Survey and delivery crews need to carry cameras, laser mappers and parcels of up to 10 kg to places that a vehicle can't reach. They need an electric heavy-lift hexacopter that travels in a van and is made ready on site by one person. The crews own their aircraft and repair them, so a broken arm, propeller or motor controller has to be changed in the field, and an arm must not fit where its propeller would turn the wrong way.

The aircraft flies in rain and dust. It needs all-round obstacle sensing, satellite heading, a forward camera and a forward light. Batteries are changed many times a day with cold hands, and must not work loose.

The maker is a small aircraft workshop building 120 a year. It can't laminate composite skins, and its hand labour for fitting is short.

| Need | Target or limit |
|---|---|
| Payload | 10 kg, on four M4 screws at 120 × 40 mm |
| Payload supply | 24 V, 15 W, on an 8-pole M12 socket |
| Payload room underneath | 300 × 300 mm, 400 mm high |
| Mass with batteries, no payload | 18 kg |
| Wheelbase, motor to opposite motor | 1650 mm, to suit the crews' landing stands |
| Main body, packed for the van | within 850 × 600 × 900 mm high |
| Packing, unpacking and battery changes | without tools |
| Battery voltage | 44.4 V, for existing chargers |
| Hover with full payload | 25 min, with 20 % charge left |
| One rotor stopped | controlled landing with payload |
| Touchdown, fully loaded | 1 m/s, level or pitched 10° |
| Obstacle sensing | level view all round, over the propellers |
| Weather | IP54, −10 to +45 °C |

**Design reasoning**

**What the aircraft has to bear**

1. *Design mass.* The target is 18 kg. My estimate with aluminium and nylon where a laminate would be lighter is 20.3 kg without cables, so I work the loads at 30.3 kg at take-off and leave the cables to the rotors' reserve. Hover then takes 30.3 × 9.81 / 6 = 50 N a rotor. With one rotor stopped and its opposite idling, four carry 74 N each. I design for 92 N a rotor, or 552 N in all.

2. *Landing.* I take 950 N a skid at 1 m/s, which presses on the loaded aircraft with 1900 / 297 = 6.4 times its weight.

**Lift within a 1650 mm wheelbase**

3. *Propellers.* Neighbouring motors stand 825 mm apart. Propellers of 790 mm leave 35 mm between tips. At 700 mm the ideal hover power would rise by 790/700, or 13 %, and hover time would fall with it.

4. *Motors.* Ideal hover power is 50^1.5 / √(2 × 1.225 × 0.49) = 320 W a rotor. At 70 % rotor efficiency and about 2420 rpm that is 1.8 N m. An 81 × 15 mm outrunner gives 2.2 N m rated and 3.5 N m peak, and drives the propeller directly. A smaller geared motor would add gears for the crews to maintain in rain. One rotor out asks for 2.7 N m, under peak. Full thrust asks for 3.3 N m, and as that 6 % margin rests on the guessed efficiency, a thrust stand has to prove it before release. Two 6902 bearings carry the shaft, and lift passes through the lower one into a web of the motor base.

**Arms that come off, and only go back right**

5. *Plug-in or folding.* An arm folded down would hang its motor about 70 mm above the floor, so its 790 mm blades could only lie almost level and would pass the 600 mm limit. Folded up, it would pass 900 mm. So the arms pull out.

6. *Coupling.* A 7075 spigot enters its socket 50 mm, and an M45 × 1.5 collar closes it by hand. Full thrust bends the joint with 92 N × 0.559 m = 51 N m. That is at most 60 MPa at the spigot's O-ring groove, and 44 MPa in the 40 × 38 mm carbon tube. Power and signal contacts meet inside. The key points up on anticlockwise arms and down on clockwise ones, so the two kinds can't be swapped. Ball plungers in the collar click into 24 dimples against vibration.

**A frame inside a skin that moves**

7. *Load path.* A load-bearing moulded shell would save the inner frame, but nylon swells with damp and heat: 0.6 % over 256 mm is 1.5 mm at a stub's end. So two 2 mm 6061 decks and six root blocks carry the arms. The shell slides on O-rings and stops 4 mm short of the collars.

8. *Deck joints.* A landing can put 950 × 0.2835 / 0.050 = 5.4 kN into each deck at a leg's block. M3 screws in clearance holes would slip, so two reamed 6 mm dowels take it, at 5400 / (2 × 6 × 2) = 225 MPa bearing, where the sheet yields at 385.

9. *Skin.* The PA6 shell is rotomoulded in one hollow piece. Two formed halves would put a seam through all six stubs. A vacuum-formed polycarbonate cover closes the hatch.

**Legs that bypass the battery bay**

10. *Leg roots.* Legs hung on the bay would put 950 × 0.215 = 204 N m into 2 mm sheet. Instead each leg's socket is bonded round a side arm's root tube, whose wall is 1.5 mm against the arm's 1 mm. A 7075 ferrule backs the leg's 1 mm wall through the clamp.

11. *Stance.* The legs lean 18° to skids 727 mm apart. The payload face is 449 mm above the ground, and the radio aerials hang outside the payload's width.

**Batteries by thumb**

12. *Two packs.* One battery would weigh 8.5 kg; two of 4.27 kg are easier to handle and give two supplies. Each 12-cell, 25 Ah pack slides in from the front and clicks behind a sprung pawl. The pawl's tip is an arc about its pin, so a pull on the pack can't lift it; a thumb swings it 9°. The rear socket floats 1.5 mm, so guides and latch locate the pack, not the plug. A foam ring round the socket's nose keeps rain out of the plug. It adds 15 N to the rear pad's 20 N, and 35 N on the pawl's 3 × 10 mm tip is only 1.2 MPa. At a friction of 0.3 the thumb then needs (0.3 × 35 × 28.5 + 12 × 14) / 16 = 29 N, to be tried with cold hands. Full thrust draws about 6 × 33 = 200 A, or 100 A through each 120 A socket.

**Clear views and quiet sensors**

13. *Scanner.* Its head starts 791 mm up. The propellers' outer tips reach 755 mm and the computer's housing 783 mm.

14. *Electronics.* A central board feeds six arm outlets and five separately fused low-voltage rails. The flight controller sits on four soft dampers: 1200 N/m under 96 g gives 18 Hz, below the rotors' 33 Hz in an unladen hover. Leads run inside the tubes, and those to the cover end in one plug.

**How the pieces are made**

- Pods: injection-moulded PA6-GF30, since 720 a year repay a tool. This needs draft and even walls; the tube's seat is moulded small and bored.
- Decks, motor plates and cheeks: laser-cut 6061. Bay roof, floor and payload beam: laser-cut and bent 5052, with bend radii equal to the sheet.
- Collars, sockets, spigots, bells and motor bases: turned, then milled or drilled.
- Nose, tail, computer housing, scanner bracket and pack guides: sintered PA12, with no tools.
- Leg-to-skid tees: milled from 7075-T6 bar, with 8 mm blends at the crotch.
- Bungs and skid caps: moulded EPDM.
- Bought: carbon tubes, propellers, motor cores, speed controllers, packs, avionics and connectors.

**Building it through the hatch**

1. Fit nuts, grommets, camera and aerial jacks to the shell.
2. Tilt the hub in through the hatch and lay it down.
3. Raise the bay, with both leg sockets on its cheeks, and screw it to the lower deck.
4. Bond the root tubes through the stubs and leg sockets. Plug in the feeds, fit the upper deck and set its dowels.
5. Inject the leg sockets' epoxy through the legs' seats, then clamp in the legs and cure with the skids on a flat table.
6. Add avionics, end panels, cover and computer housing.
7. Build and plug in the arms, check turning senses on a bench supply, then fit propellers and packs.

In service an arm needs only its collar. A propeller has four screws. A speed controller has two, and drops out of the pod's floor with its plugs in reach. A latch pin comes out from below.

**Check against the brief**

| Target | Verdict |
|---|---|
| Payload 10 kg and its screws | Pattern met; lift is 552 N against 297 N; beam to be load-tested at 10 × 6.4 × 9.81 = 630 N, as in a hard landing |
| Payload supply | Met: 24 V at 1 A is 24 W, which leaves 9 W for the lamp |
| Payload room | Met: 449 mm high against 400, and 2 × (165 − 5.5) = 319 mm between aerials against 300 |
| Mass 18 kg | **Missed:** estimated 20.3 kg without cables, the price of aluminium and nylon. Packs of 20 Ah must take over; in the same cases they save at most 0.2 × 8.5 = 1.7 kg, and their 0.8 × 33 = 26 min of hover rests on guessed efficiencies, so it has to be flown first. Can the buyer accept the 0.6 kg or more and the cables that remain? The model that follows still has packs of 25 Ah, and this holds up its release |
| Wheelbase | Met: 1650 mm |
| Packed body | Met with the arms off: 752 × 510 × 811 mm, within 850 × 600 × 900 |
| Packing and battery changes without tools | Met: collars and latches work by hand. Set-up by one person has to be tried |
| 44.4 V | Met: 12 cells × 3.7 V |
| Hover 25 min | To be tested, also with packs at −10 °C: 0.8 × 2220 Wh / 3.2 kW = 33 min, with motors and controllers at 86 % |
| One rotor stopped | To be tested: 74 N of 92 N, over rated torque but under peak; heading can't be held, since the four rotors left can't yaw without tilting. The flight controller therefore has to be set to give up heading and land the aircraft level while it turns, to be proven on a tether |
| Touchdown | To be tested, see below |
| Obstacle view | To be tested in flight: 36 mm over the tips while the blades are unbent |
| IP54, −10 to +45 °C | **Missed** until the shell's drains have filters, then to be tested; the motors are open, so their bearings are sealed and their windings varnished. Each latched pack squeezes a foam seal round its plug, and the socket's leads are potted. The shell's four 3 mm drains are open, though IP5X admits no 1 mm wire: they need filters, which aren't in the model yet |
| 120 a year | Tooling suits it; not costed, and the hours of fitting have yet to be worked out against the workshop's |
| Field repairs, camera, light, heading | Provided |

Weak spots:

- A pitched landing meets the skid ends first, with an estimated 385 N each. The tee then works at about 176 MPa. Cast in A356-T6 it would yield at 185 MPa, and 5 % is too little for a casting whose break would tip the aircraft onto turning blades. So it is milled from 7075-T6, which yields at about 460 MPa. The skid tube sees 385 × 0.212 = 82 N m, or 380 MPa. A level landing bends each leg, just below its ferrule, with 950 × sin 18° × 0.490 = 144 N m, or 330 MPa. The tubes' maker must state their bending strength, and all three pieces need a drop test.
- The root tubes are bonded through the shell, so a badly broken shell means a new body. The buyer must be asked whether that will do.

design.py (build123d, millimetres) builds the pieces and their assembly, and ends with product, the parts list, where each made piece names the folder of its shop programs. Its other words: bodies: what moves as one, the first standing still; joins: how the copies of a body hold; joints: a tree, each at 0 in the pose drawn; after: joints that move first; stops: copies that meet at the end of a range; springs: their two ends; cables: drawn only; order: each copy with the way it comes from, and how far; show: about six seconds of the product at work; comes_out: pulls right out; carries: the load of its use; yearly: how many are made in a year; spec: the ratings, loads, sizes and flows of such a product; drives: what moves each axis; tools: tool points with their payload; balances: it walks, flies, swims or balances. Part 1 of 4:

FILE: design.py
"""Heavy-lift hexacopter: six direct-drive rotors on plug-in arms, two slide-in packs, 10 kg payload. The nose points to -y."""

import functools
import math

from build123d import *


UP = (Align.CENTER, Align.CENTER, Align.MIN)
DOWN = (Align.CENTER, Align.CENTER, Align.MAX)
CLEAR = {3: 3.4, 4: 4.5, 5: 5.3, 6: 6.4}  # clearance holes
COUNTERSINK = 9  # for ISO 10642 M4
CLINCH = {3: (4.2, 6.3, 1.5), 4: (5.4, 7.9, 2)}  # self-clinching nuts: hole, body and height; the M3 standoff takes the same hole
PIN_D, PIN_L, PIN_HOLE = 3, 6, 3.05  # ISO 2338 h8 dowels, set in epoxy
SOCKET_PIN_L, CROSS_PIN_L = 8, 30  # the longer ones
SEAL_T, SEAL_SET = 1, 0.8  # flat rubber rings, free and squeezed
LEAD_IN = 0.4
SIDES = (1, -1)


def four(x, y):
    return [(x, y), (-x, y), (-x, -y), (x, -y)]


def mirrored(points):
    return [(side * a, b) for side in SIDES for a, b in points]


def polar(radius, count, start=0):
    return [(radius * math.cos(math.radians(start + 360 * k / count)), radius * math.sin(math.radians(start + 360 * k / count))) for k in range(count)]


# ---- Layout. Each arm has its own frame: s runs out along it, h is square to it, upward.
WHEELBASE = 1650
ARMS = 6
DIHEDRAL = 5
ARM_Z = 602.5  # where the arms' axes meet
RISE = math.tan(math.radians(DIHEDRAL))
BELL_TOP = 34
MOTOR_S = round(WHEELBASE / 2 / math.cos(math.radians(DIHEDRAL)) + BELL_TOP * RISE)
ARM_FRAMES = [Rot(0, 0, 360 / ARMS * k) * Pos(0, 0, ARM_Z) * Rot(0, -DIHEDRAL, 0) for k in range(ARMS)]
MOTOR_FRAMES = [arm * Pos(MOTOR_S, 0, 0) for arm in ARM_FRAMES]
SENSE = [-1, 1] * (ARMS // 2)  # 1: anticlockwise from above

# ---- Shell and cover
SHELL_Y, SHELL_X, SHELL_FLOOR = 192, 136, 577
SHELL_WALL = 2.5
SHELL_EDGE = 6
# y either way from the middle, floor z, wall x, shoulder z, ridge x, ridge z, crown z
SKIN = [(0, SHELL_FLOOR, SHELL_X, 654, 76, 708, 711), (105, SHELL_FLOOR, SHELL_X, 654, 76, 706, 709), (129, SHELL_FLOOR, 120, 664, 73, 701, 704),
        (160, SHELL_FLOOR, 98, 658, 69, 693, 696), (178, SHELL_FLOOR, 85, 650, 66, 689, 692), (220, 594, 57, 630, 55, 676, 679)]
BILGE_R, SHOULDER_R, RIDGE_R, CROWN_R = 10, 12, 9, 500
STUB_D, STUB_END, STUB_BLEND, PAD_BLEND = 49, 256, 6, 3
# The shell is conditioned to 2.5 % of water before it is machined. It then moves 0.3 % either way with the damp and 0.3 % in 40 K, 1.5 mm at a stub's end,
# so each stub slides on an O-ring and stops 4 mm short of its collar
STUB_BORE, STUB_BORE_L, CUTTER_POINT = 45, 13, 0.6  # bored, since the moulding's inside is a free face; the cutter's cone leaves the O-ring's lead-in
CUFF_L, CUFF_SEAM = 8, 0.3
BEAD, BEAD_END = 1.5, 4.5  # elastic sealant beside a leg's socket, and at its ends, where the shell moves 1.1 mm
STUB_R, STUB_ENDS = STUB_D / 2, [arm * Pos(STUB_END, 0, 0) * Rot(0, 90, 180) for arm in ARM_FRAMES]
STUB_TIP = [(STUB_END - CUFF_L, 0, STUB_R, STUB_R, STUB_R, 2, 0), (266, 0, STUB_R, STUB_R, STUB_R, 2, 0)]
# s, side shift, half width, height above and below the axis, fullness, skew
CORNER_STUB = [(168, 8, 55, 42, 31, 4, 24), (192, 6, 43, 38, 29, 3.4, 17), (214, 2, 31, 30, 26, 2.6, 8), (234, 0, 25, 25, STUB_R, 2, 0), *STUB_TIP]
SIDE_STUB = [(128, 0, 46, 42, 29, 4.2, 0), (140, 0, 35, 35, 25, 4.2, 0), (158, 0, 30, 32, STUB_R, 4, 0), (184, 0, 28, 30, STUB_R, 3.6, 0), (210, 0, 26, 27, STUB_R, 2.8, 0), (234, 0, 25, 25, STUB_R, 2.1, 0), *STUB_TIP]
HATCH = [(98, 102), (72, 155), (45, 168)]  # a quarter of the opening under the cover
HATCH_R, HATCH_UNDER = 12, 676
SEAM = [(131, 105), (111, 130), (73, 186), (63, SHELL_Y - 0.5)]  # a quarter of the cover's edge
SEAM_R, EAVES_Z = 6, 662
COVER_WALL, PAINT_T = 1.6, 0.05
GASKET_GAP, GASKET_W, GASKET_T = 0.8, 5, 1.2  # the rivet nuts' heads set the gap
COVER_GAP, HATCH_TAPE = 2, 3  # the cover nuts' taller heads leave 1 mm of squeeze
SWAGES_X, SWAGES_Y, SWAGE_R, SWAGE_H = (33, 45), (-146, -106), 8, 1.2  # swaged in the trough, beside the scanner's feet
CHANNEL_Z, CHANNEL_X, CHANNEL_END, CHANNEL_SLOPE, CHANNEL_R = 698, 62, 94, 55, 3  # the trough that the module and scanner stand in
COVER_MIDDLE, COVER_FLANKS, COVER_ENDS = mirrored([(110, 0)]), four(110, 91), [*four(59, 173), *four(41, 182), (0, 182), (0, -182)]
COVER_SCREWS = [*COVER_MIDDLE, *COVER_FLANKS, *COVER_ENDS]
FLANK_HOLE, COVER_SLOT = 4, 5.6  # the middle screws centre the cover; under the others the shell may grow or shrink 0.55 %
RIVET_NUT_HOLE, RIVET_NUT_L, RIVET_NUT_BORE = 5, 13, 11.5  # closed end
GNSS_X, GNSS_Z, GNSS_PAD, GNSS_PITCH, GNSS_HOLE = 184.5, 651, 42, 14, 10
GNSS_D, GNSS_H, GNSS_FOOT, GNSS_FLANGE = 30, 47, 36, 2.5
JACK_Y, JACK_Z, JACK_D = 92, 603, 6.35  # SMA bulkhead jack, 1/4-36
AERIAL_X, AERIAL_TIP = 165, 372
CAMERA_Z, CAMERA_D = 608, 12  # M12 lens barrel
LEAD_GROMMET, LEAD_HOLE, LEAD_D, DATA_D = (14, 132), 20, 6.5, 2.5
LEAD_WAYS = [(0, -3.5, LEAD_D), (0, 3.5, LEAD_D), (6.3, 0, DATA_D)]  # x, y and the lead's diameter
SHELL_DRAINS, SHELL_DRAIN_D = four(50, 160), 3
PAYLOAD_SOCKET_Y, PAYLOAD_HOLE = 158, 16.2  # M12 panel socket
VENT_X, VENT_Z, VENT_D = 40, 660, 16
WIRE_HOLE, LAMP_WAYS = 8, [(0, 1.6, 1.5), (0, -1.6, 1.5)]
POST_HOLE = 12  # for the grommets round the bay's standoffs

# ---- Nose and tail panels
PANEL_DEPTH, PANEL_WALL = 12, 2
PANEL_BACK = [(66, 620), (63, 688), (0, 691)]  # half outlines, x and z
PANEL_FACE = [(63, 624), (59, 682), (0, 684)]
PANEL_SCREW = (56.5, 634)
BAR_Z, BAR_L, BAR_H = 633, 82, 9
WINDOW = [(20, 652), (25, 670)]
BEZEL, BEZEL_H = [(23, 646), (32, 680)], 2
GLAZING = 2
GRILLE_X, GRILLE_PITCH, GRILLE_SLOTS, GRILLE_Z, GRILLE_H, GRILLE_LEAN = 37, 4, 5, 658, 15, 15
LAMP_L, LAMP_H, LAMP_T, LAMP_PITCH, LAMP_Y, LAMP_WIRE_X = 96, 15, 1.6, 44.5, 197, -24
FINDER = (38, 14, 7)
HOOD, HOOD_WALL, HOOD_GAP, HOOD_FOAM = (LAMP_L + 1.5, LAMP_H + 1.5), 2, 1.4, 2  # shuts the lamp board off from the grilles
PANEL_DRAIN_X, PANEL_DRAIN = 56, (6, 4)

# ---- Top module and scanner
MODULE_WALL = 1.6
# y, then half the outline from foot to roof
MODULE = [(-76, [(52, CHANNEL_Z), (57, 730), (45, 738), (22, 742)]), (-60, [(52, CHANNEL_Z), (59, 738), (45, 765), (24, 783)]),
          (52, [(52, CHANNEL_Z), (59, 738), (45, 763), (24, 779)]), (88, [(47, CHANNEL_Z), (51, 735), (41, 754), (21, 763)])]
MODULE_SCREWS = [(side * 41, y) for side in SIDES for y in (-52, 60)]
WELL_D, WELL_FLOOR = 6.4, 4
COMPUTER, COMPUTER_Y, COMPUTER_PITCH = (60, 90, 36), 2, (24, 38)
COVER_GROMMETS, COVER_HOLE = [(0, 70), (0, -130)], 14
MODULE_WAYS, SCANNER_WAYS = [(x, y, 3) for x, y in polar(2.6, 3)], [(-2, 0, 2.5), (2, 0, 2.5)]
FAN, FAN_T, FAN_BORE, FAN_HUB, FAN_PITCH, FAN_Z = 40, 10, 37.4, 21, 16, 730
BAFFLE_Y, BAFFLE_GAP, INLET_Y, INLET = 20, 1.5, -22, (44, 5)  # the fan draws air from the flanks' foot through the computer's fins
DOUBLER, DOUBLER_T = [(24, -157), (53, -146), (53, 68)], 1.5  # half its outline
SCANNER_Y, SCANNER_Z, SCANNER_PITCH = -143, 767, (28, 12)
SCANNER_BASE, SCANNER_HEAD = (82, 24), (75, 20)
SCANNER_EAR_R, SCANNER_EAR = 38, (12, 16)
TRESTLE_X, TRESTLE_T, TRESTLE_FOOT, TRESTLE_LEGS, TRESTLE_LEAN = 20, 4, (-152, -102), (-145, -109), 8
TRESTLE_SOLE, BRACE = (8, 5), 3

# ---- Hub frame
HUB_R, BLOCK, BLOCK_L = 80, 48, 22
NOSE_X, NOSE_D, BLOCK_THROAT = 29.5, 44.4, 26  # the nose makes the tube's seat a diameter long
BLOCK_Z = ARM_Z + HUB_R * RISE
BLOCK_PITCH, BLOCK_THREAD = (7, 20.5), 8
# A landing puts 3.6 kN into each deck at a leg's block, 5.4 kN if nothing relieves it. Two dowels bear that at 225 MPa in the sheet, which yields at 385.
# Their holes are reamed through deck and block together, with the hub screwed up and its pieces numbered
DOWEL_D, DOWEL_L, DOWEL_HOLE, DOWEL_SUNK, DOWEL_Y = 6, 10, 6.02, 7, 17.5
DECK_T, DECK_R = 2, 8
LOWER_DECK_Z, UPPER_DECK_Z = BLOCK_Z - BLOCK / 2 - DECK_T, BLOCK_Z + BLOCK / 2
LOWER_DECK = [(96, 50), (90, 62), (24, 100)]  # a quarter of each outline
UPPER_DECK = [(92, 26), (72, 46), (72, 68), (42, 88), (42, 142)]
DECK_WINDOW_X, DECK_WINDOW, MIDDLE_WINDOW, WINDOW_R = 46, (22, 54), (32, 116), 6  # a driver reaches all four lugs through the middle one
STRIP_T, STRIP_LIP = 1, 2  # rubber on the windows' edges
MIDDLE_POSTS, ACCESS_HOLE = [(0, side * 86) for side in SIDES], 9  # their screws come out through the upper deck
BAY_POSTS = [*four(83, 48), *MIDDLE_POSTS]
BOARD_R, BOARD_T, BOARD_HOLES, BOARD_POST = 62, 2, four(53, 30.5), 6
CASE_EAR = 3.5
BOARD_Z = LOWER_DECK_Z + DECK_T + BOARD_POST
ARM_PAD_R, LEAD_GAP = 44, 5
XT60, XT60_PITCH, XT60_H, XT60_PIN, XT60_HOLE = (8.2, 15.6), 7.2, (16, 8), 4.2, 4.5  # heights: the board's half, and what shows of the lead's
FEED_HOOD = (13, 10)  # wide, and long from the plug's middle: it turns the leads straight into the root block
THROAT_WAYS = [(-4, XT60_PITCH / 2, 3.5), (-4, -XT60_PITCH / 2, 3.5), (-9, 0, 2)]  # down, across and the lead's diameter
PACK_PADS, TERMINAL, TERMINAL_H = {"minus": (6.5, 50), "plus": (6.5, 28)}, 10, {"minus": 8, "plus": 20}
TERMINAL_PITCH, TERMINAL_LEG, TERMINAL_HOLE = 3.4, 1.1, 1.85  # three rows of three square legs
LUG_L, LUG_T, LUG_D = 23, 1.5, 7.5
PLUG_GRIP = 0.04
OUTLETS = {"controller A": (40, -19), "controller B": (-40, 21.5), "payload": (52, 19), "computer": (-40, -19), "radio": (40, 20), "lamp": (0, -55)}
DAMPERS, DAMPER_H, DAMPER_D, DAMPER_WALL, DAMPER_HOLE = four(28, 41), 12, 14, 1.2, 7
TRAY, TRAY_T, TRAY_NOTCH = (70, 96), 2, (28, 10)
TRAY_Z = UPPER_DECK_Z + DECK_T + DAMPER_H
AUTOPILOT, AUTOPILOT_PITCH = (44, 72, 22), (16, 30)
RADIO, RADIO_Y, RADIO_PITCH = (80, 50, 20), 117, (34, 19)
RECEIVER, RECEIVER_Y, RECEIVER_PITCH = (56, 40, 14), -114, (22, 14)
LID_PLUG_X, LID_PLUG, LID_PLUG_EAR = -75, (12, 28, 10), 11.5

# ---- Arm and coupling
TUBE_D, TUBE_WALL, ROOT_WALL = 40, 1, 1.5  # the root's thicker wall carries the landings
BOND, TUBE_BOND, SEAT_BOND = 0.15, 0.3, 0.4  # glue gaps, on the diameter
ARM_PLUG, ROOT_PLUG = (TUBE_D - 2 * wall - TUBE_BOND for wall in (TUBE_WALL, ROOT_WALL))
ROOT_S, ROOT_L = 71, 175
ROOT_PIN_S = HUB_R / math.cos(math.radians(DIHEDRAL))
SOCKET_S, SOCKET_L, SOCKET_PIN = 210, 62, 4.5
MOUTH_S = SOCKET_S + SOCKET_L
SOCKET_BORE, SOCKET_SEAT, SOCKET_SEAT_L = 34, 28, 9
MOUTH_BORE, MOUTH_L, FIT = 35, 14, 0.06  # the O-ring passes the keyway untouched
SOCKET_LAND, SOCKET_LAND_L = STUB_BORE - 1, 11
STUB_RING, STUB_CORD, STUB_GROOVE_D, STUB_GROOVE, STUB_GROOVE_AT = 40, 3, 40.2, 4, 1.5  # squeezed 20 %
THREAD_D, THREAD_PITCH, THREAD_L, RELIEF_D = 45, 1.5, 10, 42.8  # M45 x 1.5
KEY_D, KEY_L, KEY_BACK, KEY_SLOT, CONTACT_L = 4, 8, 10.5, 4.1, 8  # the key is in its slot before the collar reaches its thread or the contacts meet
PLUG_RECESS, PLUG_L, RECEPTACLE_BOSS = CONTACT_L + 1, 12, 24  # the contact pins lie inside the spigot's nose, and the receptacle's boss reaches in to them
INSERT_GROOVE, PLUG_PIN = PIN_D + 0.1, PLUG_RECESS + PLUG_L / 2  # dowels clock both inserts to the key
BREATHER, BREATHER_AT = 3, (9, 0)  # through both inserts and the throat's grommet: the tubes breathe into the vented shell, and no trapped air pushes on the bung or the O-ring
SPIGOT_IN, SPIGOT_D, SPIGOT_FLANGE, SPIGOT_FLANGE_T, SPIGOT_TAIL = 50, SOCKET_BORE - FIT, 43, 2.5, 35
SPIGOT_BORE, SPIGOT_SEAT, SPIGOT_SEAT_L, SPIGOT_TAIL_BORE = 29, 30, PLUG_RECESS + PLUG_L, 35
RING_AT, RING_D, RING_CORD, RING_GROOVE = 30, 31.5, 1.5, 2
DIMPLES, DIMPLE_D, DIMPLE_DEPTH, PLUNGER_L = 24, 1.2, 0.4, 5  # detent for the collar
WAVE_D, WAVE_T = 43.2, 0.5  # pressed flat by the tight collar, it keeps the flange seated for 150 degrees back
COLLAR_D, COLLAR_L, COLLAR_LIP = 51, 20, 5
FLUTES, FLUTE_D, FLUTE_DEPTH, FLUTE_FROM = 24, 4, 0.6, 5
TUBE_S, TUBE_L, TUBE_PIN = MOUTH_S + SPIGOT_FLANGE_T + WAVE_T + COLLAR_LIP, 502, 15
SPIGOT_S, COLLAR_S = MOUTH_S - SPIGOT_IN, TUBE_S - COLLAR_L
SPIGOT_L = TUBE_S + SPIGOT_TAIL - SPIGOT_S
BUNG_D, BUNG_L, BUNG_WALL = TUBE_D - 2 * TUBE_WALL + 1, 8, 2.5  # keeps the pod's rain out of the tube
BUNG_WAYS = [(10, LEAD_GAP, 3.5), (10, -LEAD_GAP, 3.5), (8, 0, 2)]  # down, across and the lead's diameter

# ---- Pod and motor; heights from the arm's axis
POD_D, POD_RIM, POD_FOOT, POD_TOP, POD_BOTTOM, POD_CORNER = 103, 100, 100, 29.5, -30, 6
POD_MOUTH, POD_FLOOR, DRAFT = 97.4, 2.2, 1
NECK_D, NECK_X, NECK_BLEND, NECK_TAPER = 46, -85, 3, (1, 6)
NECK_CORE, NECK_BORE, NECK_STOP = 39.4, TUBE_D + BOND, TUBE_S + TUBE_L - MOTOR_S  # the seat is moulded small, bored parallel and primed for its epoxy
NECK_PIN_X, NECK_PITCH, NECK_PAD = -70, 7, (24, 10)  # a dowel clocks the pod, and a screw on either side of it holds it to a nut bar in the tube
NECK_SCREWS = [(NECK_PIN_X + side * NECK_PITCH, 0) for side in SIDES]
NUT_BAR, NUT_BAR_R = (4.5, 8, 22), TUBE_D / 2 - TUBE_WALL - 0.05
POST_R, POST_D, POST_BORE, POST_CAP = 39, 10.5, 6.6, 3
POD_POSTS = polar(POST_R, 4, 45)
LIMITER, LIMITER_FLANGE = (3.2, 4.6), (6.4, 1)  # the screws clamp brass, and the nylon carries only the thrust
POD_DRAINS, DRAIN_D = [(37, 0), *four(13, 34)], 10  # rain leaves and cooling air enters here
PLATE_T, PLATE_D, PLATE_ARM, PLATE_HOLE = 4, 46, 11, 22
ESC, ESC_X, ESC_FINS = (60, 36, 15), -4, 3  # it sits in the pod's floor, clear of the motor, with its fins outside
ESC_EAR, ESC_EAR_T = (8, 24), 2.5  # both ears lie toward its supply end: turned round, it misses its bosses by 16 mm
SUPPLY_PLUG, PHASE_PLUG, ESC_PLUG_L, ESC_PLUG_Y, ESC_PLUG_IN = (16, 7), (12, 9), 10, 9, 6  # one is too wide for the other's mouth, and one too high
BOSS_D, BOSS_H, INSERT_D, INSERT_L = 8, 8, 4, 4
BEARING_BORE, BEARING_D, BEARING_W, BEARING_Z = 15, 28, 7, (4, 17)  # 6902
FOOT_D, FOOT_H, FOOT_HOLES, WEB_D = 46, 9, polar(19, 4, 45), 25
STATOR_D, STATOR_H, STATOR_BORE, SLOTS, COIL_OVER = 81, 15, 56, 36, 2  # the steel is only teeth and a 2 mm yoke, on the base's four aluminium spokes
BASE_H, BASE_HUB, BASE_RIM, BASE_LEDGE = FOOT_H + STATOR_H, 32, 53.4, (59, 1.5)
BASE_SPOKE, BASE_CORNER, BASE_STEP = (8, 13.5), 4.2, 0.2  # wide and high; the windows' cutter stays a step off hub and rim
STATOR_KEY_Z, STATOR_KEY_OUT = 11, 0.8  # a dowel stands out of the rim into a groove under a tooth
ROTOR_D, ROTOR_Z, MAGNETS, AIR_GAP = 92, (FOOT_H, 29), 42, 0.3
MAGNET, BACK_IRON = (2, 5), 1.3  # thick and wide; teeth and back iron run at 1.9 T
RING_BORE = STATOR_D + 2 * (AIR_GAP + MAGNET[0])
BELL_UNDER, BELL_RIM, BELL_HUB, BELL_BOSS = 27, 31, 38, 18.5
SPOKES, SPOKE_W, BELL_WINDOW, BELL_CORNER = 6, 7, (20, 41.5), 3.2
SHAFT_END, SHAFT_HEAD, SHAFT_HEAD_T, SHAFT_BORE, SHAFT_THREAD = 4.7, 17, 2, 5, 14
BELL_BORE = 15.5
JOURNAL, BELL_SEAT = BEARING_BORE + 0.005, BELL_BORE + 0.04  # ground: k5 in the bearings, pressed into the bell's H7
RETAINER_D, RETAINER_T = 19, 3  # its screw, at 3 N m, clamps both inner rings, the spacer and the bell against the shaft's head
PROP_D, PROP_HUB, PROP_HUB_T, PROP_BORE, PROP_HOLES = 790, 35, 8, 10, polar(11.5, 4, 45)
WASHER_D, WASHER_T = 31, 2
SHAFT_TOP = BELL_TOP + PROP_HUB_T + WASHER_T
# radius; leading edge ahead and high; trailing edge behind and high; thickness; bluntness
BLADE = [(4, 16, 4, 16, 4, 7, 1), (18, 16, 4, 15.5, 4, 7, 1), (33, 16, 4.4, 15.5, 4, 7, 1), (52, 18, 7, 17.5, 3.5, 6.5, 0.7), (75, 21, 10, 29, -2, 5.5, 0.2), (100, 23, 11.5, 41, -8.5, 5, 0), (130, 24, 12, 45.5, -8.5, 4.8, 0),
         (170, 24, 11.5, 44, -5.5, 4.4, 0), (210, 23.5, 11, 39, -2.5, 4, 0), (255, 22.5, 10, 32.5, 0, 3.5, 0), (300, 21, 9.5, 25.5, 2, 3, 0), (340, 19, 9.5, 20, 4, 2.4, 0), (372, 15, 10.5, 16, 6.5, 1.8, 0), (PROP_D / 2, 9, 11.5, 1, 11, 1, 0)]

# ---- Battery bay
PACK, PACK_X, PACK_Z, PACK_BACK = (140, 246, 86), 76, 482.5, 110
PACK_FRONT, PACK_PLAY = PACK_BACK - PACK[1], 0.5
SHEET_T, BEAM_T = 2, 1.5  # each is bent at a radius of its thickness
BAY_POST_L, BAY_POST_D = 14, 7.1  # clinch standoff M4
ROOF_Z, FLOOR_Z = LOWER_DECK_Z - BAY_POST_L, PACK_Z - SHEET_T
BAY_X, ROOF_FRONT, ROOF_LIP = 145, -124, (128, 17)
CHEEK_X, CHEEK_T, CHEEK_TOP, CHEEK_FOOT, CHEEK_TAB = BAY_X + 2 * SHEET_T, 3, (56, ROOF_Z + SHEET_T), (39, 466), (26, 587)
CHEEK_STEP = (46, 4)
CHEEK_SLOT, CHEEK_SLOT_Z = (52, 8), 483
ROOF_BOLT, FLOOR_BOLT, HEEL_BOLT = (42, 559.5), (32, 472), (18.7, 580)  # y and z
FLOOR_Y, TONGUE_X, SILL_X, SILL_Y, SILL_W = 52, 16, 116, PACK_FRONT + 2, 14  # the sill and its two runners carry the pack from the mouth
PACK_PLUG, PACK_PLUG_Z, PACK_PLUG_EAR, PACK_PLUG_IN = (30, 14), 549, 25, 10
PLUG_BODY, PLUG_FLOAT, PLUG_POST, BUSH_D, OVERTRAVEL = (36, 20, 26), 1.5, 6, 9, 1  # the socket floats on rubber, so that guides and latch hold the pack
PAD, PAD_T, PAD_SET, PAD_Z = (32, 20), 5, 3.5, 523  # presses the pack on its latch with 20 N; a reversed pack's handle stops on it
PLUG_SEAL = 5  # width of the foam ring round each socket's nose; as thick as the pad, it adds 15 N
BACK_Y = PACK_BACK + PAD_SET
DIVIDER, DIVIDER_Y = (10, 12), (PACK_FRONT + 8, 102)
DIVIDER_H = ROOF_Z - PACK_Z
RAIL_H, RAIL_SCREWS = 10, [(0, -84), (0, 66)]
GUIDE_X, GUIDE_Y, GUIDE_L, GUIDE_DROP, GUIDE_STUD, GUIDE_T, GUIDE_OUT = PACK_X + PACK[0] / 2 + PACK_PLAY, (-98, 88), 44, 40, (138.5, 12), 5, 12
# Each pack clicks behind a sprung pawl in its front guide. The pawl is a strut whose tip is an arc about its pin, so a pull can't lift it
LATCH_Z, LATCH_PIVOT, LATCH_H, LATCH_PLAY = 549, (5, -14), 10, 0.3  # the pivot from the guide's face and middle
LATCH_REACH, LATCH_LEAN, LATCH_HOOK, LATCH_SWING, LATCH_WALL, LATCH_TAIL, PADDLE_H = 28.5, 14, 1.7, 9, 4, 22, 18
PIVOT_D, PIVOT_HEAD, PIVOT_THREAD, PIVOT_NECK, PIVOT_INSERT_L = 4, (7, 3), 7, (2.2, 1.5), GUIDE_T  # a shoulder screw that comes out from below, and frees the pawl
SPRING_D, SPRING_WIRE, SPRING_COILS, SPRING_FREE, SPRING_L, SPRING_SEAT = 5, 0.6, 5, 10.5, 8, 1.5
BEAM_X, BEAM_Y, BEAM_Z, BEAM_LIP, BEAM_STUDS = 137, 35, 449, 50, [*four(124, 43.5), *four(20, 43.5)]
PAYLOAD_HOLES = four(60, 20)

# ---- Landing gear. Each leg's socket is bonded round a side root tube, so a landing goes straight into the hub, and the bay hangs from the sockets.
SKID_X, SKID_D, SKID_L, GEAR_WALL = 363.5, 18, 500, 1
CAP_D, CAP_L, CAP_END, CAP_GROOVES = 25, 48, 5, 6
LEG_D, LEG_LEAN = 25, 18
LEG_FRAME = Pos(SKID_X, 0, CAP_D / 2) * Rot(0, -LEG_LEAN, 0)  # z runs up the leg
LEG_FROM, LEG_L = 16, 574
# A bonded ferrule backs the leg's wall through the clamp and 66 mm beyond. It takes nine tenths of the 6 kN that pry there, and half of the 163 N m
FERRULE_D, FERRULE_BORE, FERRULE_L, FERRULE_TAPER = LEG_D - 2 * GEAR_WALL - BOND, 19, 100, (21, 40)
FERRULE_HEAD, FERRULE_NOTCH = (LEG_D - 0.1, 6), 4
TEE_L, TEE_H, TEE_WALL, TEE_GAP = 76, 48, 2, 0.3
TEE_BLEND = 8  # the crotch bears a landing on the skid's end
CLAMP_W, CLAMP_L, CLAMP_GRIP, CLAMP_REACH, CLAMP_SLIT, CLAMP_EAR_W = 30, 42, 40, 21, 1.5, 17
CLAMP_SCREW, CLAMP_SCREWS_AT, CLAMP_ROUND = 16.5, (8, 22), 27  # above its round part the sleeve is square
CLAMP_FRAME = LEG_FRAME * Pos(0, 0, LEG_FROM + LEG_L + FERRULE_HEAD[1] - CLAMP_GRIP)  # at the socket's mouth
HIP_UP = (ARM_Z + SKID_X * RISE - CAP_D / 2) / (math.cos(math.radians(LEG_LEAN)) + math.sin(math.radians(LEG_LEAN)) * RISE)
HIP_FRAME = LEG_FRAME * Pos(0, 0, HIP_UP) * Rot(0, LEG_LEAN - DIHEDRAL, 0)  # where the leg's axis meets the arm's, with x along the arm
HIP_X, HIP_L, HIP_D, HIP_UNDER, HEEL_T = CHEEK_X + CHEEK_T, 38, 44.8, 26, 5
HIP_WINDOW, HIP_WINDOW_R, HIP_WINDOW_Z = (HIP_L / 2 + BEAD_END, HIP_D / 2 + BEAD), 3.5, 610


# ---- Sketches and bodies that several pieces share
def whole(quarter):
    """The outline that a quarter gives when mirrored both ways."""
    half = [*quarter, *[(-x, y) for x, y in quarter[::-1]]]
    return [*half, *[(-x, -y) for x, y in half]]


def both(half):
    """The outline that its right half gives."""
    return [*half, *[(-x, y) for x, y in half[::-1] if x]]


def sides(points):
    """Each side of an anticlockwise polygon: its inward normal and its distance from the origin."""
    normals = [Vector(a[1] - b[1], b[0] - a[0]).normalized() for a, b in zip(points, [*points[1:], points[0]])]
    return [(n, n.dot(Vector(p))) for n, p in zip(normals, points)]


def inset(points, by):
    """The polygon with its sides moved inward, all alike or each by its own amount."""
    lines = [(n, c + (by[k] if isinstance(by, list) else by)) for k, (n, c) in enumerate(sides(points))]
    return [((c * n.Y - d * m.Y) / m.cross(n).Z, (d * m.X - c * n.X) / m.cross(n).Z) for (m, c), (n, d) in zip([lines[-1], *lines], lines)]


def rounded(points, radii):
    """A polygon with round corners, as a face."""
    arcs = []
    for k, b in enumerate(map(Vector, points)):
        u, v = (Vector(points[k - 1]) - b).normalized(), (Vector(points[(k + 1) % len(points)]) - b).normalized()
        r, half = radii[k] if isinstance(radii, list) else radii, math.acos(u.dot(v)) / 2
        arcs.append((b + u * r / math.tan(half), b + (u + v).normalized() * (r / math.sin(half) - r), b + v * r / math.tan(half)))
    return Face(Wire([e for a, b in zip(arcs, [*arcs[1:], arcs[0]]) for e in (Edge.make_three_point_arc(*a), Edge.make_line(a[2], b[0]))]))


def half_section(points):
    """A turned piece's section, from radius and height."""
    return Face(Wire.make_polygon([(r, 0, z) for r, z in points]))


def across(y):
    """The plane square to y, with x to the right and z up."""
    return Plane.XZ.offset(-y)


def skin_outline(y):
    """The fuselage's section, with the creases between its rows softened."""
    def row(at):
        a, b = next((a, b) for a, b in zip(SKIN, SKIN[1:]) if a[0] <= at < b[0])
        return [p + (q - p) * (at - a[0]) / (b[0] - a[0]) for p, q in zip(a[1:], b[1:])]
    floor, wall, shoulder, ridge_x, ridge_z, crown = (sum(v) / 9 for v in zip(*(row(abs(y + 2 * k)) for k in range(-4, 5))))
    return both([(wall, floor), (wall, shoulder), (ridge_x, ridge_z), (0, crown)])


def roof_outline(y):
    """The same section with its sloping flanks run on downward."""
    _, (wall, shoulder), (ridge_x, ridge_z), crown = skin_outline(y)[:4]
    eaves = 620
    return both([(wall + (wall - ridge_x) * (shoulder - eaves) / (ridge_z - shoulder), eaves), (ridge_x, ridge_z), crown])


def lofted(outline, radii, depth, end):
    """The body that lies depth under the skin, from -end to end."""
    sections = []
    for y in (end * k / 15 for k in range(-15, 16)):
        slopes = [n.dot(Vector(b) + Vector(d) - Vector(a) - Vector(c)) / 4 for (n, _), a, b, c, d in
                  zip(sides(outline(y)), outline(y - 1), outline(y + 1), [*outline(y - 1)[1:], outline(y - 1)[0]], [*outline(y + 1)[1:], outline(y + 1)[0]])]
        sections.append(across(y) * rounded(inset(outline(y), [depth * math.hypot(1, s) for s in slopes]), [r - depth for r in radii]).outer_wire())
    return Solid.make_loft(sections)


@functools.cache
def roof(height):
    """The body whose top lies height above the shell's."""
    return lofted(roof_outline, [2, RIDGE_R, CROWN_R, RIDGE_R, 2], -height, SHELL_Y + 5)


def roof_seat(x, y, height):
    """The place on the roof over x and y, with z along its normal."""
    def level(u, v):
        line = skin_outline(v)[1:6]
        a, b = next((a, b) for a, b in zip(line, line[1:]) if b[0] <= u <= a[0])
        return a[1] + (b[1] - a[1]) * (u - a[0]) / (b[0] - a[0])
    normal = Vector(level(x - 1, y) - level(x + 1, y), level(x, y - 1) - level(x, y + 1), 2).normalized()
    lean = math.atan2(level(0, y) - level(10, y), 10)
    crown = CROWN_R * (1 / math.cos(lean) - 1) * (x == 0)
    return Plane(Vector(x, y, level(x, y) - crown) + normal * height, z_dir=normal).location


def stub(rows, depth):
    """An arm's stub, from a full section at the fuselage to a round one at the collar."""
    rings = []
    for s, shift, half, above, below, fullness, skew in rows:
        points = []
        for c, d in polar(1, 24, -90):
            reach = (abs(c) ** fullness + abs(d) ** fullness) ** (-1 / fullness)
            points.append((0, (half - depth) * reach * c, ((above if d > 0 else below) - depth) * reach * d))
        rings.append(ARM_FRAMES[0] * Pos(s, shift, 0) * Rot(0, 0, skew) * Wire([Edge.make_spline(points, periodic=True)]))
    seam, length = STUB_ENDS[0] * Pos(0, 0, -CUFF_L), rows[-1][0] - STUB_END + CUFF_L
    cuff = half_section([(0, 0), (STUB_R - CUFF_SEAM, 0), (STUB_R, 2 * CUFF_SEAM), (STUB_R, length), (0, length)])
    with BuildPart() as body:
        add(Solid.make_loft(rings))
        if not depth:
            split(bisect_by=Plane(seam), keep=Keep.BOTTOM)
            add(seam * Solid.revolve(cuff, 360, Axis.Z))
    return body.part


@functools.cache
def shell_body(depth):
    """The closed shell as it leaves the mould (depth 0), or the room inside it."""
    with BuildPart() as side:
        add(stub(SIDE_STUB, depth))
        with BuildSketch(Plane((GNSS_X, 0, GNSS_Z - depth))):
            RectangleRounded(GNSS_PAD - 2 * depth, GNSS_PAD - 2 * depth, 7 - depth)
        extrude(amount=-22)
        fillet(side.edges(Select.NEW), PAD_BLEND + depth)
    corner = stub(CORNER_STUB, depth).rotate(Axis.Z, -360 / ARMS)
    with BuildPart() as body:
        add(lofted(skin_outline, [BILGE_R, SHOULDER_R, RIDGE_R, CROWN_R, RIDGE_R, SHOULDER_R, BILGE_R], depth, SHELL_Y - depth))
        fillet(body.faces().filter_by(GeomType.PLANE).filter_by(Axis.Y).edges(), SHELL_EDGE - depth)
        for one in (side.part, corner, corner.mirror(Plane.YZ)):
            add([one, one.rotate(Axis.Z, 180)])
            fillet(body.edges(Select.NEW), STUB_BLEND + depth)
    return body.part


def channel(depth):
    """The trough in the cover, or the body that lies depth under it."""
    flare, rim = 1 / math.tan(math.radians(CHANNEL_SLOPE)), 20
    plan = [(CHANNEL_X - 6, -210), (CHANNEL_X, -100), (CHANNEL_X, CHANNEL_END)]
    grown = depth * math.tan(math.radians(CHANNEL_SLOPE / 2))
    with BuildPart() as trough:
        loft([Pos(0, 0, CHANNEL_Z - depth + z) * rounded(inset(both(plan), -grown - z * flare), [r + grown + z * flare for r in (10, 200, 16, 16, 200, 10)]) for z in (0, rim)], ruled=True)
        fillet(trough.faces().sort_by(Axis.Z)[0].edges(), CHANNEL_R + depth)
    return trough.part


def drilled(holes, d, depth):
    """Drill bodies that enter at each place and run against its z."""
    return [place * Solid.make_cylinder(d / 2, depth + 2, Plane((0, 0, -depth))) for place in holes]


def facing(point, normal):
    return Plane(point, z_dir=normal).location


# ---- Shell, cover and what they carry
ANTENNA_SCREWS = [(side * GNSS_X + x, y) for side in SIDES for x, y in four(GNSS_PITCH, GNSS_PITCH)]
TRESTLE_FEET = [(side * TRESTLE_X, y) for side in SIDES for y in TRESTLE_FOOT]
COMPUTER_SCREWS = [(x, COMPUTER_Y + y) for x, y in four(*COMPUTER_PITCH)]


def shell_holes():
    """Diameter and places of the holes that are drilled in the shell."""
    ends = [(end, end * SHELL_Y) for end in SIDES]
    under = lambda x, y: facing((x, y, SHELL_FLOOR), (0, 0, -1))
    return [(RIVET_NUT_HOLE, [roof_seat(x, y, 0) for x, y in COVER_SCREWS] + [facing((side * PANEL_SCREW[0], y, PANEL_SCREW[1]), (0, end, 0)) for end, y in ends for side in SIDES]
             + [Pos(x, y, GNSS_Z) for x, y in ANTENNA_SCREWS]),
            (VENT_D, [facing((side * VENT_X, y, VENT_Z), (0, end, 0)) for end, y in ends for side in SIDES]),
            (WIRE_HOLE, [facing((x, -SHELL_Y, z), (0, -1, 0)) for x, z in ((0, VENT_Z), (LAMP_WIRE_X, BAR_Z))]),
            (CAMERA_D + 0.2, [facing((0, -SHELL_Y, CAMERA_Z), (0, -1, 0))]),
            (6.5, [facing((side * SHELL_X, JACK_Y, JACK_Z), (side, 0, 0)) for side in SIDES]),
            (GNSS_HOLE, [Pos(side * GNSS_X, 0, GNSS_Z) for side in SIDES]),
            (POST_HOLE, [under(x, y) for x, y in BAY_POSTS]),
            (LEAD_HOLE, [under(side * LEAD_GROMMET[0], LEAD_GROMMET[1]) for side in SIDES]),
            (SHELL_DRAIN_D, [under(x, y) for x, y in SHELL_DRAINS]),
            (PAYLOAD_HOLE, [under(0, PAYLOAD_SOCKET_Y)])]


def hip_window():
    """The opening under a side stub, through which the leg's socket reaches the root tube."""
    return Pos(HIP_X + HIP_L / 2, 0, HIP_WINDOW_Z) * rounded(four(*HIP_WINDOW), HIP_WINDOW_R)


def stub_end():
    """What is cut from a stub: its closed tip above z = 0, and the O-ring's bore."""
    bore, wide = STUB_BORE / 2, STUB_R + 2
    return Solid.revolve(half_section([(0, -STUB_BORE_L - CUTTER_POINT * bore), (bore, -STUB_BORE_L), (bore, CUTTER_POINT * (bore - STUB_R)),
                                       (wide, CUTTER_POINT * (wide - STUB_R)), (wide, 20), (0, 20)]), 360, Axis.Z)


def make_shell():
    with BuildPart() as shell:
        add(shell_body(0))
        add(shell_body(SHELL_WALL), mode=Mode.SUBTRACT)
        extrude(Pos(0, 0, HATCH_UNDER) * rounded(whole(HATCH), HATCH_R), 50, dir=(0, 0, 1), mode=Mode.SUBTRACT)
        add([at * stub_end() for at in STUB_ENDS], mode=Mode.SUBTRACT)
        for turn in (0, 180):
            extrude(hip_window().rotate(Axis.Z, turn), HIP_WINDOW_Z - SHELL_FLOOR, dir=(0, 0, -1), mode=Mode.SUBTRACT)
        add([drill for d, holes in shell_holes() for drill in drilled(holes, d, SHELL_WALL + 1)], mode=Mode.SUBTRACT)
    return shell.part


def make_leg_seal():
    with BuildPart() as seal:
        extrude(hip_window(), HIP_WINDOW_Z - SHELL_FLOOR, dir=(0, 0, -1))
        with Locations((HIP_X + HIP_L / 2, 0, HIP_WINDOW_Z)):
            Box(HIP_L, HIP_D, HIP_WINDOW_Z, mode=Mode.SUBTRACT)
        add(stub(SIDE_STUB, 0), mode=Mode.INTERSECT)
        add(stub(SIDE_STUB, SHELL_WALL), mode=Mode.SUBTRACT)
    return seal.part


def cover_holes():
    """Diameter and places of the holes that are drilled in the cover."""
    return [(CLEAR[3], [roof_seat(x, y, COVER_GAP + COVER_WALL) for x, y in COVER_MIDDLE] + [Pos(x, y, CHANNEL_Z) for x, y in COMPUTER_SCREWS + TRESTLE_FEET]),
            (FLANK_HOLE, [roof_seat(x, y, COVER_GAP + COVER_WALL) for x, y in COVER_FLANKS]),
            (RIVET_NUT_HOLE, [Pos(x, y, CHANNEL_Z) for x, y in MODULE_SCREWS]),
            (COVER_HOLE, [Pos(x, y, CHANNEL_Z) for x, y in COVER_GROMMETS])]


def cover_slots():
    """The middle of each slot, halfway through the sheet."""
    return [roof_seat(x, y, COVER_GAP + COVER_WALL / 2).position for x, y in COVER_ENDS]


@functools.cache
def cover_body(depth):
    """The body that lies depth under the cover's outer face; its sheet is drawn over the one a wall under it."""
    with BuildPart() as body:
        add(roof(COVER_GAP + COVER_WALL - depth))
        add(channel(depth), mode=Mode.SUBTRACT)
        fillet(body.edges(Select.NEW).filter_by(lambda e: e.center().Z > CHANNEL_Z + CHANNEL_R - depth), CHANNEL_R + COVER_WALL - depth)
        for x in (side * x for side in SIDES for x in SWAGES_X):
            with BuildSketch(Plane((x, sum(SWAGES_Y) / 2, CHANNEL_Z + SWAGE_H - SWAGE_R), (0, 1, 0), (1, 0, 0))):
                SlotCenterToCenter(SWAGES_Y[1] - SWAGES_Y[0], 2 * (SWAGE_R - depth))
                split(bisect_by=Plane.XZ)
            revolve(axis=Axis((x, 0, CHANNEL_Z + SWAGE_H - SWAGE_R), (0, 1, 0)))
    return body.part


def make_cover():
    with BuildPart() as cover:
        add(cover_body(0))
        extrude(Pos(0, 0, EAVES_Z) * rounded(whole(SEAM), SEAM_R), 100, dir=(0, 0, 1), mode=Mode.INTERSECT)
        add(cover_body(COVER_WALL), mode=Mode.SUBTRACT)
        add([drill for d, holes in cover_holes() for drill in drilled(holes, d, COVER_WALL + 1)], mode=Mode.SUBTRACT)
        with BuildSketch(Plane.XY.offset(EAVES_Z)):
            with Locations(*[(at.X, at.Y) for at in cover_slots()]):
                SlotOverall(COVER_SLOT, CLEAR[3], rotation=90)
        extrude(amount=100, mode=Mode.SUBTRACT)
    return cover.part


def make_doubler():  # bonded under the trough, it carries scanner and module out to the trough's walls
    with BuildPart() as doubler:
        with BuildSketch():
            add(rounded(both(DOUBLER), 6))
            for x, y, w, h in ((0, -127, 26, 36), (0, -72, 62, 40), (0, 2, 36, 64), (38, 4, 14, 70), (-38, 4, 14, 70), (0, 70, 60, 40)):
                with Locations((x, y)):
                    RectangleRounded(w, h, 6, mode=Mode.SUBTRACT)
            for d, places in ((CLEAR[3], COMPUTER_SCREWS + TRESTLE_FEET), (RIVET_NUT_HOLE + 0.2, MODULE_SCREWS)):
                with Locations(*places):
                    Circle(d / 2, mode=Mode.SUBTRACT)
        extrude(amount=DOUBLER_T)
    return doubler.part


def make_gasket():  # foam tape round the hatch at its free thickness
    with BuildPart() as gasket:
        with BuildSketch(Plane.XY.offset(HATCH_UNDER - GASKET_W)):
            add(rounded(inset(whole(HATCH), -1 - GASKET_W), HATCH_R + 1 + GASKET_W))
            add(rounded(inset(whole(HATCH), -1), HATCH_R + 1), mode=Mode.SUBTRACT)
        extrude(amount=50)
        add(roof(HATCH_TAPE), mode=Mode.INTERSECT)
        add(roof(0), mode=Mode.SUBTRACT)
    return gasket.part


def panel_body(depth):
    """The body that lies depth under a panel's outer face."""
    outline = lambda half, y, wall: across(y) * rounded(inset(both(half), wall), [r - wall for r in (5, 6, 300, 6, 5)])
    with BuildPart() as body:
        loft([outline(PANEL_BACK, -SHELL_Y, depth), outline(PANEL_FACE, depth - SHELL_Y - PANEL_DEPTH, 1.2 * depth)], ruled=True)
    return body.part


def panel_blank():
    """The hollow block, with its two screw bosses, that nose and tail share; it faces -y."""
    face = -SHELL_Y - PANEL_DEPTH
    screws = [(side * PANEL_SCREW[0], PANEL_SCREW[1]) for side in SIDES]
    with BuildPart() as panel:
        add(panel_body(0))
        fillet(panel.faces().sort_by(Axis.Y)[0].edges(), 2)
        add(panel_body(PANEL_WALL), mode=Mode.SUBTRACT)
        with BuildSketch(across(-SHELL_Y - GASKET_GAP)):
            with Locations(*screws):
                Circle(4.6)
        extrude(amount=PANEL_DEPTH - GASKET_GAP - 1)
        with Locations(across(face)):
            with Locations(*screws):
                CounterBoreHole(CLEAR[3] / 2, 3.1, 2, PANEL_DEPTH)
        with Locations(*[(side * PANEL_DRAIN_X, -SHELL_Y, PANEL_BACK[0][1]) for side in SIDES]):  # drains
            Box(PANEL_DRAIN[0], 2 * PANEL_DRAIN[1], 4 * PANEL_WALL, mode=Mode.SUBTRACT)
    return panel.part


def hood_outline():
    with BuildSketch() as outline:
        RectangleRounded(HOOD[0] + 2 * HOOD_WALL, HOOD[1] + 2 * HOOD_WALL, 2 + HOOD_WALL)
        RectangleRounded(*HOOD, 2, mode=Mode.SUBTRACT)
    return outline.sketch


def make_lamp_seal():  # at its free thickness
    with BuildPart() as seal:
        extrude(hood_outline(), HOOD_FOAM)
    return seal.part


def make_nose_panel():
    face, grille = -SHELL_Y - PANEL_DEPTH, [(30, 646), (58, 646), (56, 676), (37, 676)]
    with BuildPart() as nose:
        add(panel_blank())
        loft([across(face - BEZEL_H * k) * rounded(inset(both(BEZEL), 1.5 * k), 4 - k) for k in (0, 1)], ruled=True)
        with BuildSketch(across(face - BEZEL_H)):  # seat of the window, and the slit above it
            add(rounded(both(WINDOW), 3))
            with Locations((0, WINDOW[1][1] + 5)):
                SlotOverall(26, 2.5)
        extrude(amount=-GLAZING, mode=Mode.SUBTRACT)
        with BuildSketch(across(face)):  # sunken fields round the grilles
            add(rounded(grille, 3))
            mirror(about=Plane.YZ)
        extrude(amount=-0.7, mode=Mode.SUBTRACT)
        with BuildSketch(across(face + 1)):  # backing for the lens
            with Locations((0, BAR_Z)):
                SlotOverall(BAR_L + 3, BAR_H + 3)
        extrude(amount=-GLAZING - 0.5)
        with BuildPart() as hood:  # round the lamp board
            extrude(across(face + 1) * Pos(0, BAR_Z) * hood_outline(), PANEL_DEPTH - HOOD_GAP - 1, dir=(0, 1, 0))
            add(panel_body(PANEL_WALL / 2), mode=Mode.INTERSECT)
        with BuildSketch(across(face + 1)):  # posts for the lamp board
            with Locations((LAMP_PITCH, BAR_Z), (-LAMP_PITCH, BAR_Z)):
                Circle(2.8)
        extrude(amount=face + 1 + LAMP_Y)
        with BuildSketch(across(-LAMP_Y)):
            with Locations((LAMP_PITCH, BAR_Z), (-LAMP_PITCH, BAR_Z)):
                Circle(0.85)
        extrude(amount=5.6, mode=Mode.SUBTRACT)
        with BuildSketch(across(face)):
            with Locations((0, BAR_Z)):
                SlotOverall(BAR_L, BAR_H)
        extrude(amount=-GLAZING, mode=Mode.SUBTRACT)
        with BuildSketch(across(face)):  # through: light, range finder, air
            with Locations((0, BAR_Z)):
                SlotOverall(BAR_L - 3, BAR_H - 3)
            with Locations((0, VENT_Z + 1)):
                RectangleRounded(FINDER[0] - 4, FINDER[1] - 4, 2)
            for side in SIDES:
                with Locations(*[(side * (GRILLE_X + GRILLE_PITCH * k), GRILLE_Z) for k in range(GRILLE_SLOTS)]):
                    SlotOverall(GRILLE_H, 2, rotation=90 - side * GRILLE_LEAN / 3)
        extrude(amount=-4, mode=Mode.SUBTRACT)
    return nose.part


def make_tail_panel():  # its air outlets
    with BuildPart() as tail:
        add(panel_blank())
        with BuildSketch(across(-SHELL_Y - PANEL_DEPTH)):
            with Locations((0, GRILLE_Z)):
                with GridLocations(34, 6, 3, 4):
                    SlotOverall(29, 2.5)
        extrude(amount=-4, mode=Mode.SUBTRACT)
    return tail.part


def make_lens():
    with BuildPart() as lens:
        with BuildSketch():
            SlotOverall(BAR_L - 0.4, BAR_H - 0.4)
        extrude(amount=GLAZING)
    return lens.part


def make_window():
    with BuildPart() as window:
        extrude(rounded(inset(both([(x, z - VENT_Z) for x, z in WINDOW]), 0.2), 2.8), GLAZING, dir=(0, 0, 1))
    return window.part


def make_lamp_board():
    with BuildPart() as board:
        with BuildSketch():
            RectangleRounded(LAMP_L, LAMP_H, 2)
            with Locations((LAMP_PITCH, 0), (-LAMP_PITCH, 0)):
                Circle(1.2, mode=Mode.SUBTRACT)
        extrude(amount=LAMP_T)
    return board.part


def module_body(wall):
    sections = []
    for k, (y, half) in enumerate(MODULE):
        (foot, z), *rest = half
        outline = both([(foot, z - 2 * wall - 3), *rest])
        sections.append(across(y + wall * (1, 0.7, -0.2, -1)[k]) * rounded(inset(outline, wall), [r - wall for r in (2.5, 4, 8, 10, 10, 8, 4, 2.5)]))
    with BuildPart() as body:
        loft(sections, ruled=True)
    return body.part

def make_module_housing():
    with BuildPart() as wells:
        with Locations(*[(x, y, CHANNEL_Z) for x, y in MODULE_SCREWS]):
            Cylinder(WELL_D / 2 + 1.4, 90, align=UP)
        with BuildSketch(across(BAFFLE_Y)):  # the baffle over the computer
            with Locations((0, CHANNEL_Z)):
                Rectangle(140, 180)
                Rectangle(COMPUTER[0] + 2 * BAFFLE_GAP, 2 * (COMPUTER[2] + BAFFLE_GAP), mode=Mode.SUBTRACT)
        extrude(amount=1.2)
        add(module_body(MODULE_WALL / 2), mode=Mode.INTERSECT)
    with BuildPart() as housing:
        add(module_body(0))
        add(module_body(MODULE_WALL), mode=Mode.SUBTRACT)
        add(wells.part)
        split(bisect_by=Plane.XY.offset(CHANNEL_Z + GASKET_GAP))  # it stands on the rivet nuts' heads: air enters and rain leaves beneath
        with Locations(*[(x, y, CHANNEL_Z + WELL_FLOOR) for x, y in MODULE_SCREWS]):
            Cylinder(WELL_D / 2, 90, align=UP, mode=Mode.SUBTRACT)
            Cylinder(CLEAR[3] / 2, WELL_FLOOR, align=DOWN, mode=Mode.SUBTRACT)
        with Locations((0, INLET_Y, CHANNEL_Z)):  # air inlets, down in the trough
            Box(140, INLET[0], INLET[1] + GASKET_GAP, align=UP, mode=Mode.SUBTRACT)
        with BuildSketch(across(MODULE[-1][0])):  # the fan's grille and screws
            with Locations((0, FAN_Z)):
                with GridLocations(0, 5, 1, 7):
                    Rectangle(FAN, 3.5)
                Circle(FAN_BORE / 2, mode=Mode.INTERSECT)
                with Locations(*four(FAN_PITCH, FAN_PITCH)):
                    Circle(CLEAR[3] / 2)
        extrude(amount=4, mode=Mode.SUBTRACT)
    return housing.part


def make_scanner_bracket():
    front, back = TRESTLE_LEGS
    low, high = CHANNEL_Z + TRESTLE_T - 1, SCANNER_Z - TRESTLE_T + 1
    corners = [(front, low), (back, low), (back - TRESTLE_LEAN, high), (front - TRESTLE_LEAN, high)]
    with BuildPart() as bracket:
        for side in SIDES:
            with BuildSketch(Plane.YZ.offset(side * TRESTLE_X)):  # two legs and a cross
                Polygon(*corners, align=None)
                middle = ((front + back - TRESTLE_LEAN) / 2, (low + high) / 2)
                for a, b in zip(corners, [*corners[1:], corners[0]]):
                    add(rounded(inset([a, b, middle], [TRESTLE_T, BRACE / 2, BRACE / 2]), 1), mode=Mode.SUBTRACT)
            extrude(amount=TRESTLE_T / 2, both=True)
            with BuildSketch(Plane.XY.offset(CHANNEL_Z)):
                SlotCenterPoint((side * TRESTLE_X, sum(TRESTLE_FOOT) / 2), (side * TRESTLE_X, TRESTLE_FOOT[0]), TRESTLE_SOLE[0])
                with Locations(*[(side * TRESTLE_X, y) for y in TRESTLE_FOOT]):
                    Circle(CLEAR[3] / 2, mode=Mode.SUBTRACT)
            extrude(amount=TRESTLE_SOLE[1])
        tall = math.hypot(TRESTLE_LEAN, high - low)
        with BuildSketch(Plane((0, back - (TRESTLE_LEAN + TRESTLE_T) / 2, (low + high) / 2), (1, 0, 0), (0, low - high, -TRESTLE_LEAN))):  # cross between the rear legs
            for side in SIDES:
                SlotCenterPoint((0, 0), (side * TRESTLE_X, tall / 2 - BRACE), BRACE)
        extrude(amount=BRACE / 2, both=True)
        with BuildSketch(Plane((0, SCANNER_Y, SCANNER_Z))):
            Circle(SCANNER_BASE[0] / 2 - 5)
            with Locations((0, 8)):
                RectangleRounded(26, 46, 8, mode=Mode.SUBTRACT)
            with Locations(*four(*SCANNER_PITCH)):
                Circle(CLEAR[3] / 2, mode=Mode.SUBTRACT)
        extrude(amount=-TRESTLE_T)
    return bracket.part


# ---- Hub frame
BLOCK_SCREWS, BLOCK_DOWELS = four(*BLOCK_PITCH), [(0, side * DOWEL_Y) for side in SIDES]
LID_STUDS = [(LID_PLUG_X + side * LID_PLUG_EAR, 0) for side in SIDES]
AVIONICS_SCREWS = [(x, at + y) for at, pitch in ((RADIO_Y, RADIO_PITCH), (RECEIVER_Y, RECEIVER_PITCH)) for x, y in four(*pitch)]


def block_holes(level, pattern):
    """Holes in a root block's top (1) or bottom (-1) face, about the block's middle."""
    return [(x - level * BLOCK / 2 * RISE, y) for x, y in pattern]


def deck_holes(level, pattern=BLOCK_SCREWS):
    return [tuple(Vector(HUB_R + x, y).rotate(Axis.Z, 360 / ARMS * k))[:2] for k in range(ARMS) for x, y in block_holes(level, pattern)]


BLOCK_BORE, BLOCK_PIN = TUBE_D + SEAT_BOND, facing((0, BLOCK / 2, 0), (0, 1, 0))
BLOCK_FACE, BLOCK_NOSE, BLOCK_STOP = BLOCK_L / 2 * math.cos(math.radians(DIHEDRAL)), NOSE_X * math.cos(math.radians(DIHEDRAL)), ROOT_S - ROOT_PIN_S  # along the arm
BLOCK_TAPS, BLOCK_PINS = ([facing((x, y, level * BLOCK / 2), (0, 0, level)) for level in SIDES for x, y in block_holes(level, pattern)] for pattern in (BLOCK_SCREWS, BLOCK_DOWELS))


def make_root_block():
    lean = BLOCK / 2 * RISE
    with BuildPart() as block:
        with BuildSketch(Plane.XZ):
            Polygon((lean - BLOCK_L / 2, -BLOCK / 2), (lean + NOSE_X, -BLOCK / 2), (NOSE_X - lean, BLOCK / 2), (-BLOCK_L / 2 - lean, BLOCK / 2), align=None)
        extrude(amount=BLOCK / 2, both=True)
        arm = Rot(0, 90 - DIHEDRAL, 0)
        with BuildSketch(Plane(arm).offset(BLOCK_FACE)):
            Circle(BLOCK)
            Circle(NOSE_D / 2, mode=Mode.SUBTRACT)
        extrude(amount=NOSE_X, mode=Mode.SUBTRACT)
        throat = [(0, -BLOCK_FACE), (BLOCK_THROAT / 2 + LEAD_IN, -BLOCK_FACE), (BLOCK_THROAT / 2, LEAD_IN - BLOCK_FACE), (BLOCK_THROAT / 2, BLOCK_STOP)]
        seat = [(BLOCK_BORE / 2, BLOCK_STOP), (BLOCK_BORE / 2, BLOCK_NOSE - LEAD_IN), (BLOCK_BORE / 2 + LEAD_IN, BLOCK_NOSE), (0, BLOCK_NOSE)]
        add(arm * Solid.revolve(half_section([*throat, *seat]), 360, Axis.Z), mode=Mode.SUBTRACT)
        add([at * tapped_hole(3, BLOCK_THREAD) for at in BLOCK_TAPS], mode=Mode.SUBTRACT)
        add(drilled([BLOCK_PIN], PIN_HOLE, PIN_L) + drilled(BLOCK_PINS, DOWEL_HOLE, DOWEL_SUNK), mode=Mode.SUBTRACT)
    return block.part


def tapped_hole(d, depth):
    """A blind thread under z = 0, with the run-out and point of its drill."""
    pitch = {3: 0.5, 4: 0.7}[d]
    core, end = (d - pitch) / 2, -depth - 3 * pitch
    return Solid.revolve(half_section([(0, 0), (d / 2, 0), (d / 2, -depth), (core, -depth), (core, end), (0, end - 0.6 * core)]), 360, Axis.Z)


def make_lower_deck():
    with BuildPart() as deck:
        with BuildSketch():
            add(rounded(whole(LOWER_DECK), DECK_R))
            Circle(42, mode=Mode.SUBTRACT)
            with Locations(*deck_holes(-1)):
                Circle(CLEAR[3] / 2, mode=Mode.SUBTRACT)
            with Locations(*BAY_POSTS):
                Circle(CLEAR[4] / 2, mode=Mode.SUBTRACT)
            with Locations(*deck_holes(-1, BLOCK_DOWELS)):
                Circle(DOWEL_HOLE / 2, mode=Mode.SUBTRACT)
            with Locations(*BOARD_HOLES):
                Circle(CLINCH[3][0] / 2, mode=Mode.SUBTRACT)
        extrude(amount=DECK_T)
    return deck.part


def make_upper_deck():
    with BuildPart() as deck:
        with BuildSketch():
            add(rounded(whole(UPPER_DECK), DECK_R))
            RectangleRounded(*MIDDLE_WINDOW, WINDOW_R, mode=Mode.SUBTRACT)
            with Locations((DECK_WINDOW_X, 0), (-DECK_WINDOW_X, 0)):
                RectangleRounded(*DECK_WINDOW, WINDOW_R, mode=Mode.SUBTRACT)
            with Locations((0, RADIO_Y)):
                RectangleRounded(54, 30, 8, mode=Mode.SUBTRACT)
            with Locations((0, RECEIVER_Y)):
                RectangleRounded(30, 36, 8, mode=Mode.SUBTRACT)
            for d, places in ((CLEAR[3], deck_holes(1)), (DAMPER_HOLE, DAMPERS), (3, LID_STUDS), (DOWEL_HOLE, deck_holes(1, BLOCK_DOWELS)), (CLINCH[3][0], AVIONICS_SCREWS), (ACCESS_HOLE, MIDDLE_POSTS)):
                with Locations(*places):
                    Circle(d / 2, mode=Mode.SUBTRACT)
        extrude(amount=DECK_T)
    return deck.part


def make_tray():
    with BuildPart() as tray:
        with BuildSketch():
            RectangleRounded(*TRAY, 5)
            RectangleRounded(36, 46, 6, mode=Mode.SUBTRACT)
            with GridLocations(0, TRAY[1], 1, 2):  # room for the driver on the rear lugs
                RectangleRounded(TRAY_NOTCH[0], 2 * TRAY_NOTCH[1], 5, mode=Mode.SUBTRACT)
            for d, places in ((DAMPER_HOLE, DAMPERS), (CLEAR[3], four(*AUTOPILOT_PITCH))):
                with Locations(*places):
                    Circle(d / 2, mode=Mode.SUBTRACT)
        extrude(amount=TRAY_T)
    return tray.part


def make_power_board():
    with BuildPart() as board:
        with BuildSketch():
            add(rounded(polar(BOARD_R / math.cos(math.pi / ARMS), ARMS, 180 / ARMS), 14))
            with Locations(*BOARD_HOLES):
                Circle(3.2 / 2, mode=Mode.SUBTRACT)
            with PolarLocations(ARM_PAD_R, ARMS):
                with GridLocations(0, XT60_PITCH, 1, 2):
                    Circle(XT60_HOLE / 2, mode=Mode.SUBTRACT)
            with Locations(*mirrored(PACK_PADS.values())):
                with GridLocations(TERMINAL_PITCH, TERMINAL_PITCH, 3, 3):
                    Circle(TERMINAL_HOLE / 2, mode=Mode.SUBTRACT)
        extrude(amount=BOARD_T)
    return board.part


# ---- Arm and coupling. Each piece's z runs out along the arm, and its +x points down.
def radial(r, z, angle=0):
    """The place on a turned piece's side, with z pointing out of it."""
    return Rot(0, 0, angle) * Pos(r, 0, z) * Rot(0, 90, 0)


# The tubes are pinned at their sides, where bending leaves them unstressed; the pod's pin and screws are where the moment has died away
ROOT_TUBE_HOLES = [radial(TUBE_D / 2, ROOT_PIN_S - ROOT_S, angle) for angle in (90, 270)] + [radial(TUBE_D / 2, SOCKET_S + SOCKET_PIN - ROOT_S, 90)]
ARM_TUBE_HOLES = [radial(TUBE_D / 2, TUBE_PIN, 90), radial(TUBE_D / 2, MOTOR_S + NECK_PIN_X - TUBE_S)]


def tube(d, wall, length, holes=()):
    with BuildPart() as pipe:
        with BuildSketch():
            Circle(d / 2)
            Circle(d / 2 - wall, mode=Mode.SUBTRACT)
        extrude(amount=length)
        if holes:
            add(drilled(holes, PIN_D + 0.1, wall + 1), mode=Mode.SUBTRACT)
    return pipe.part
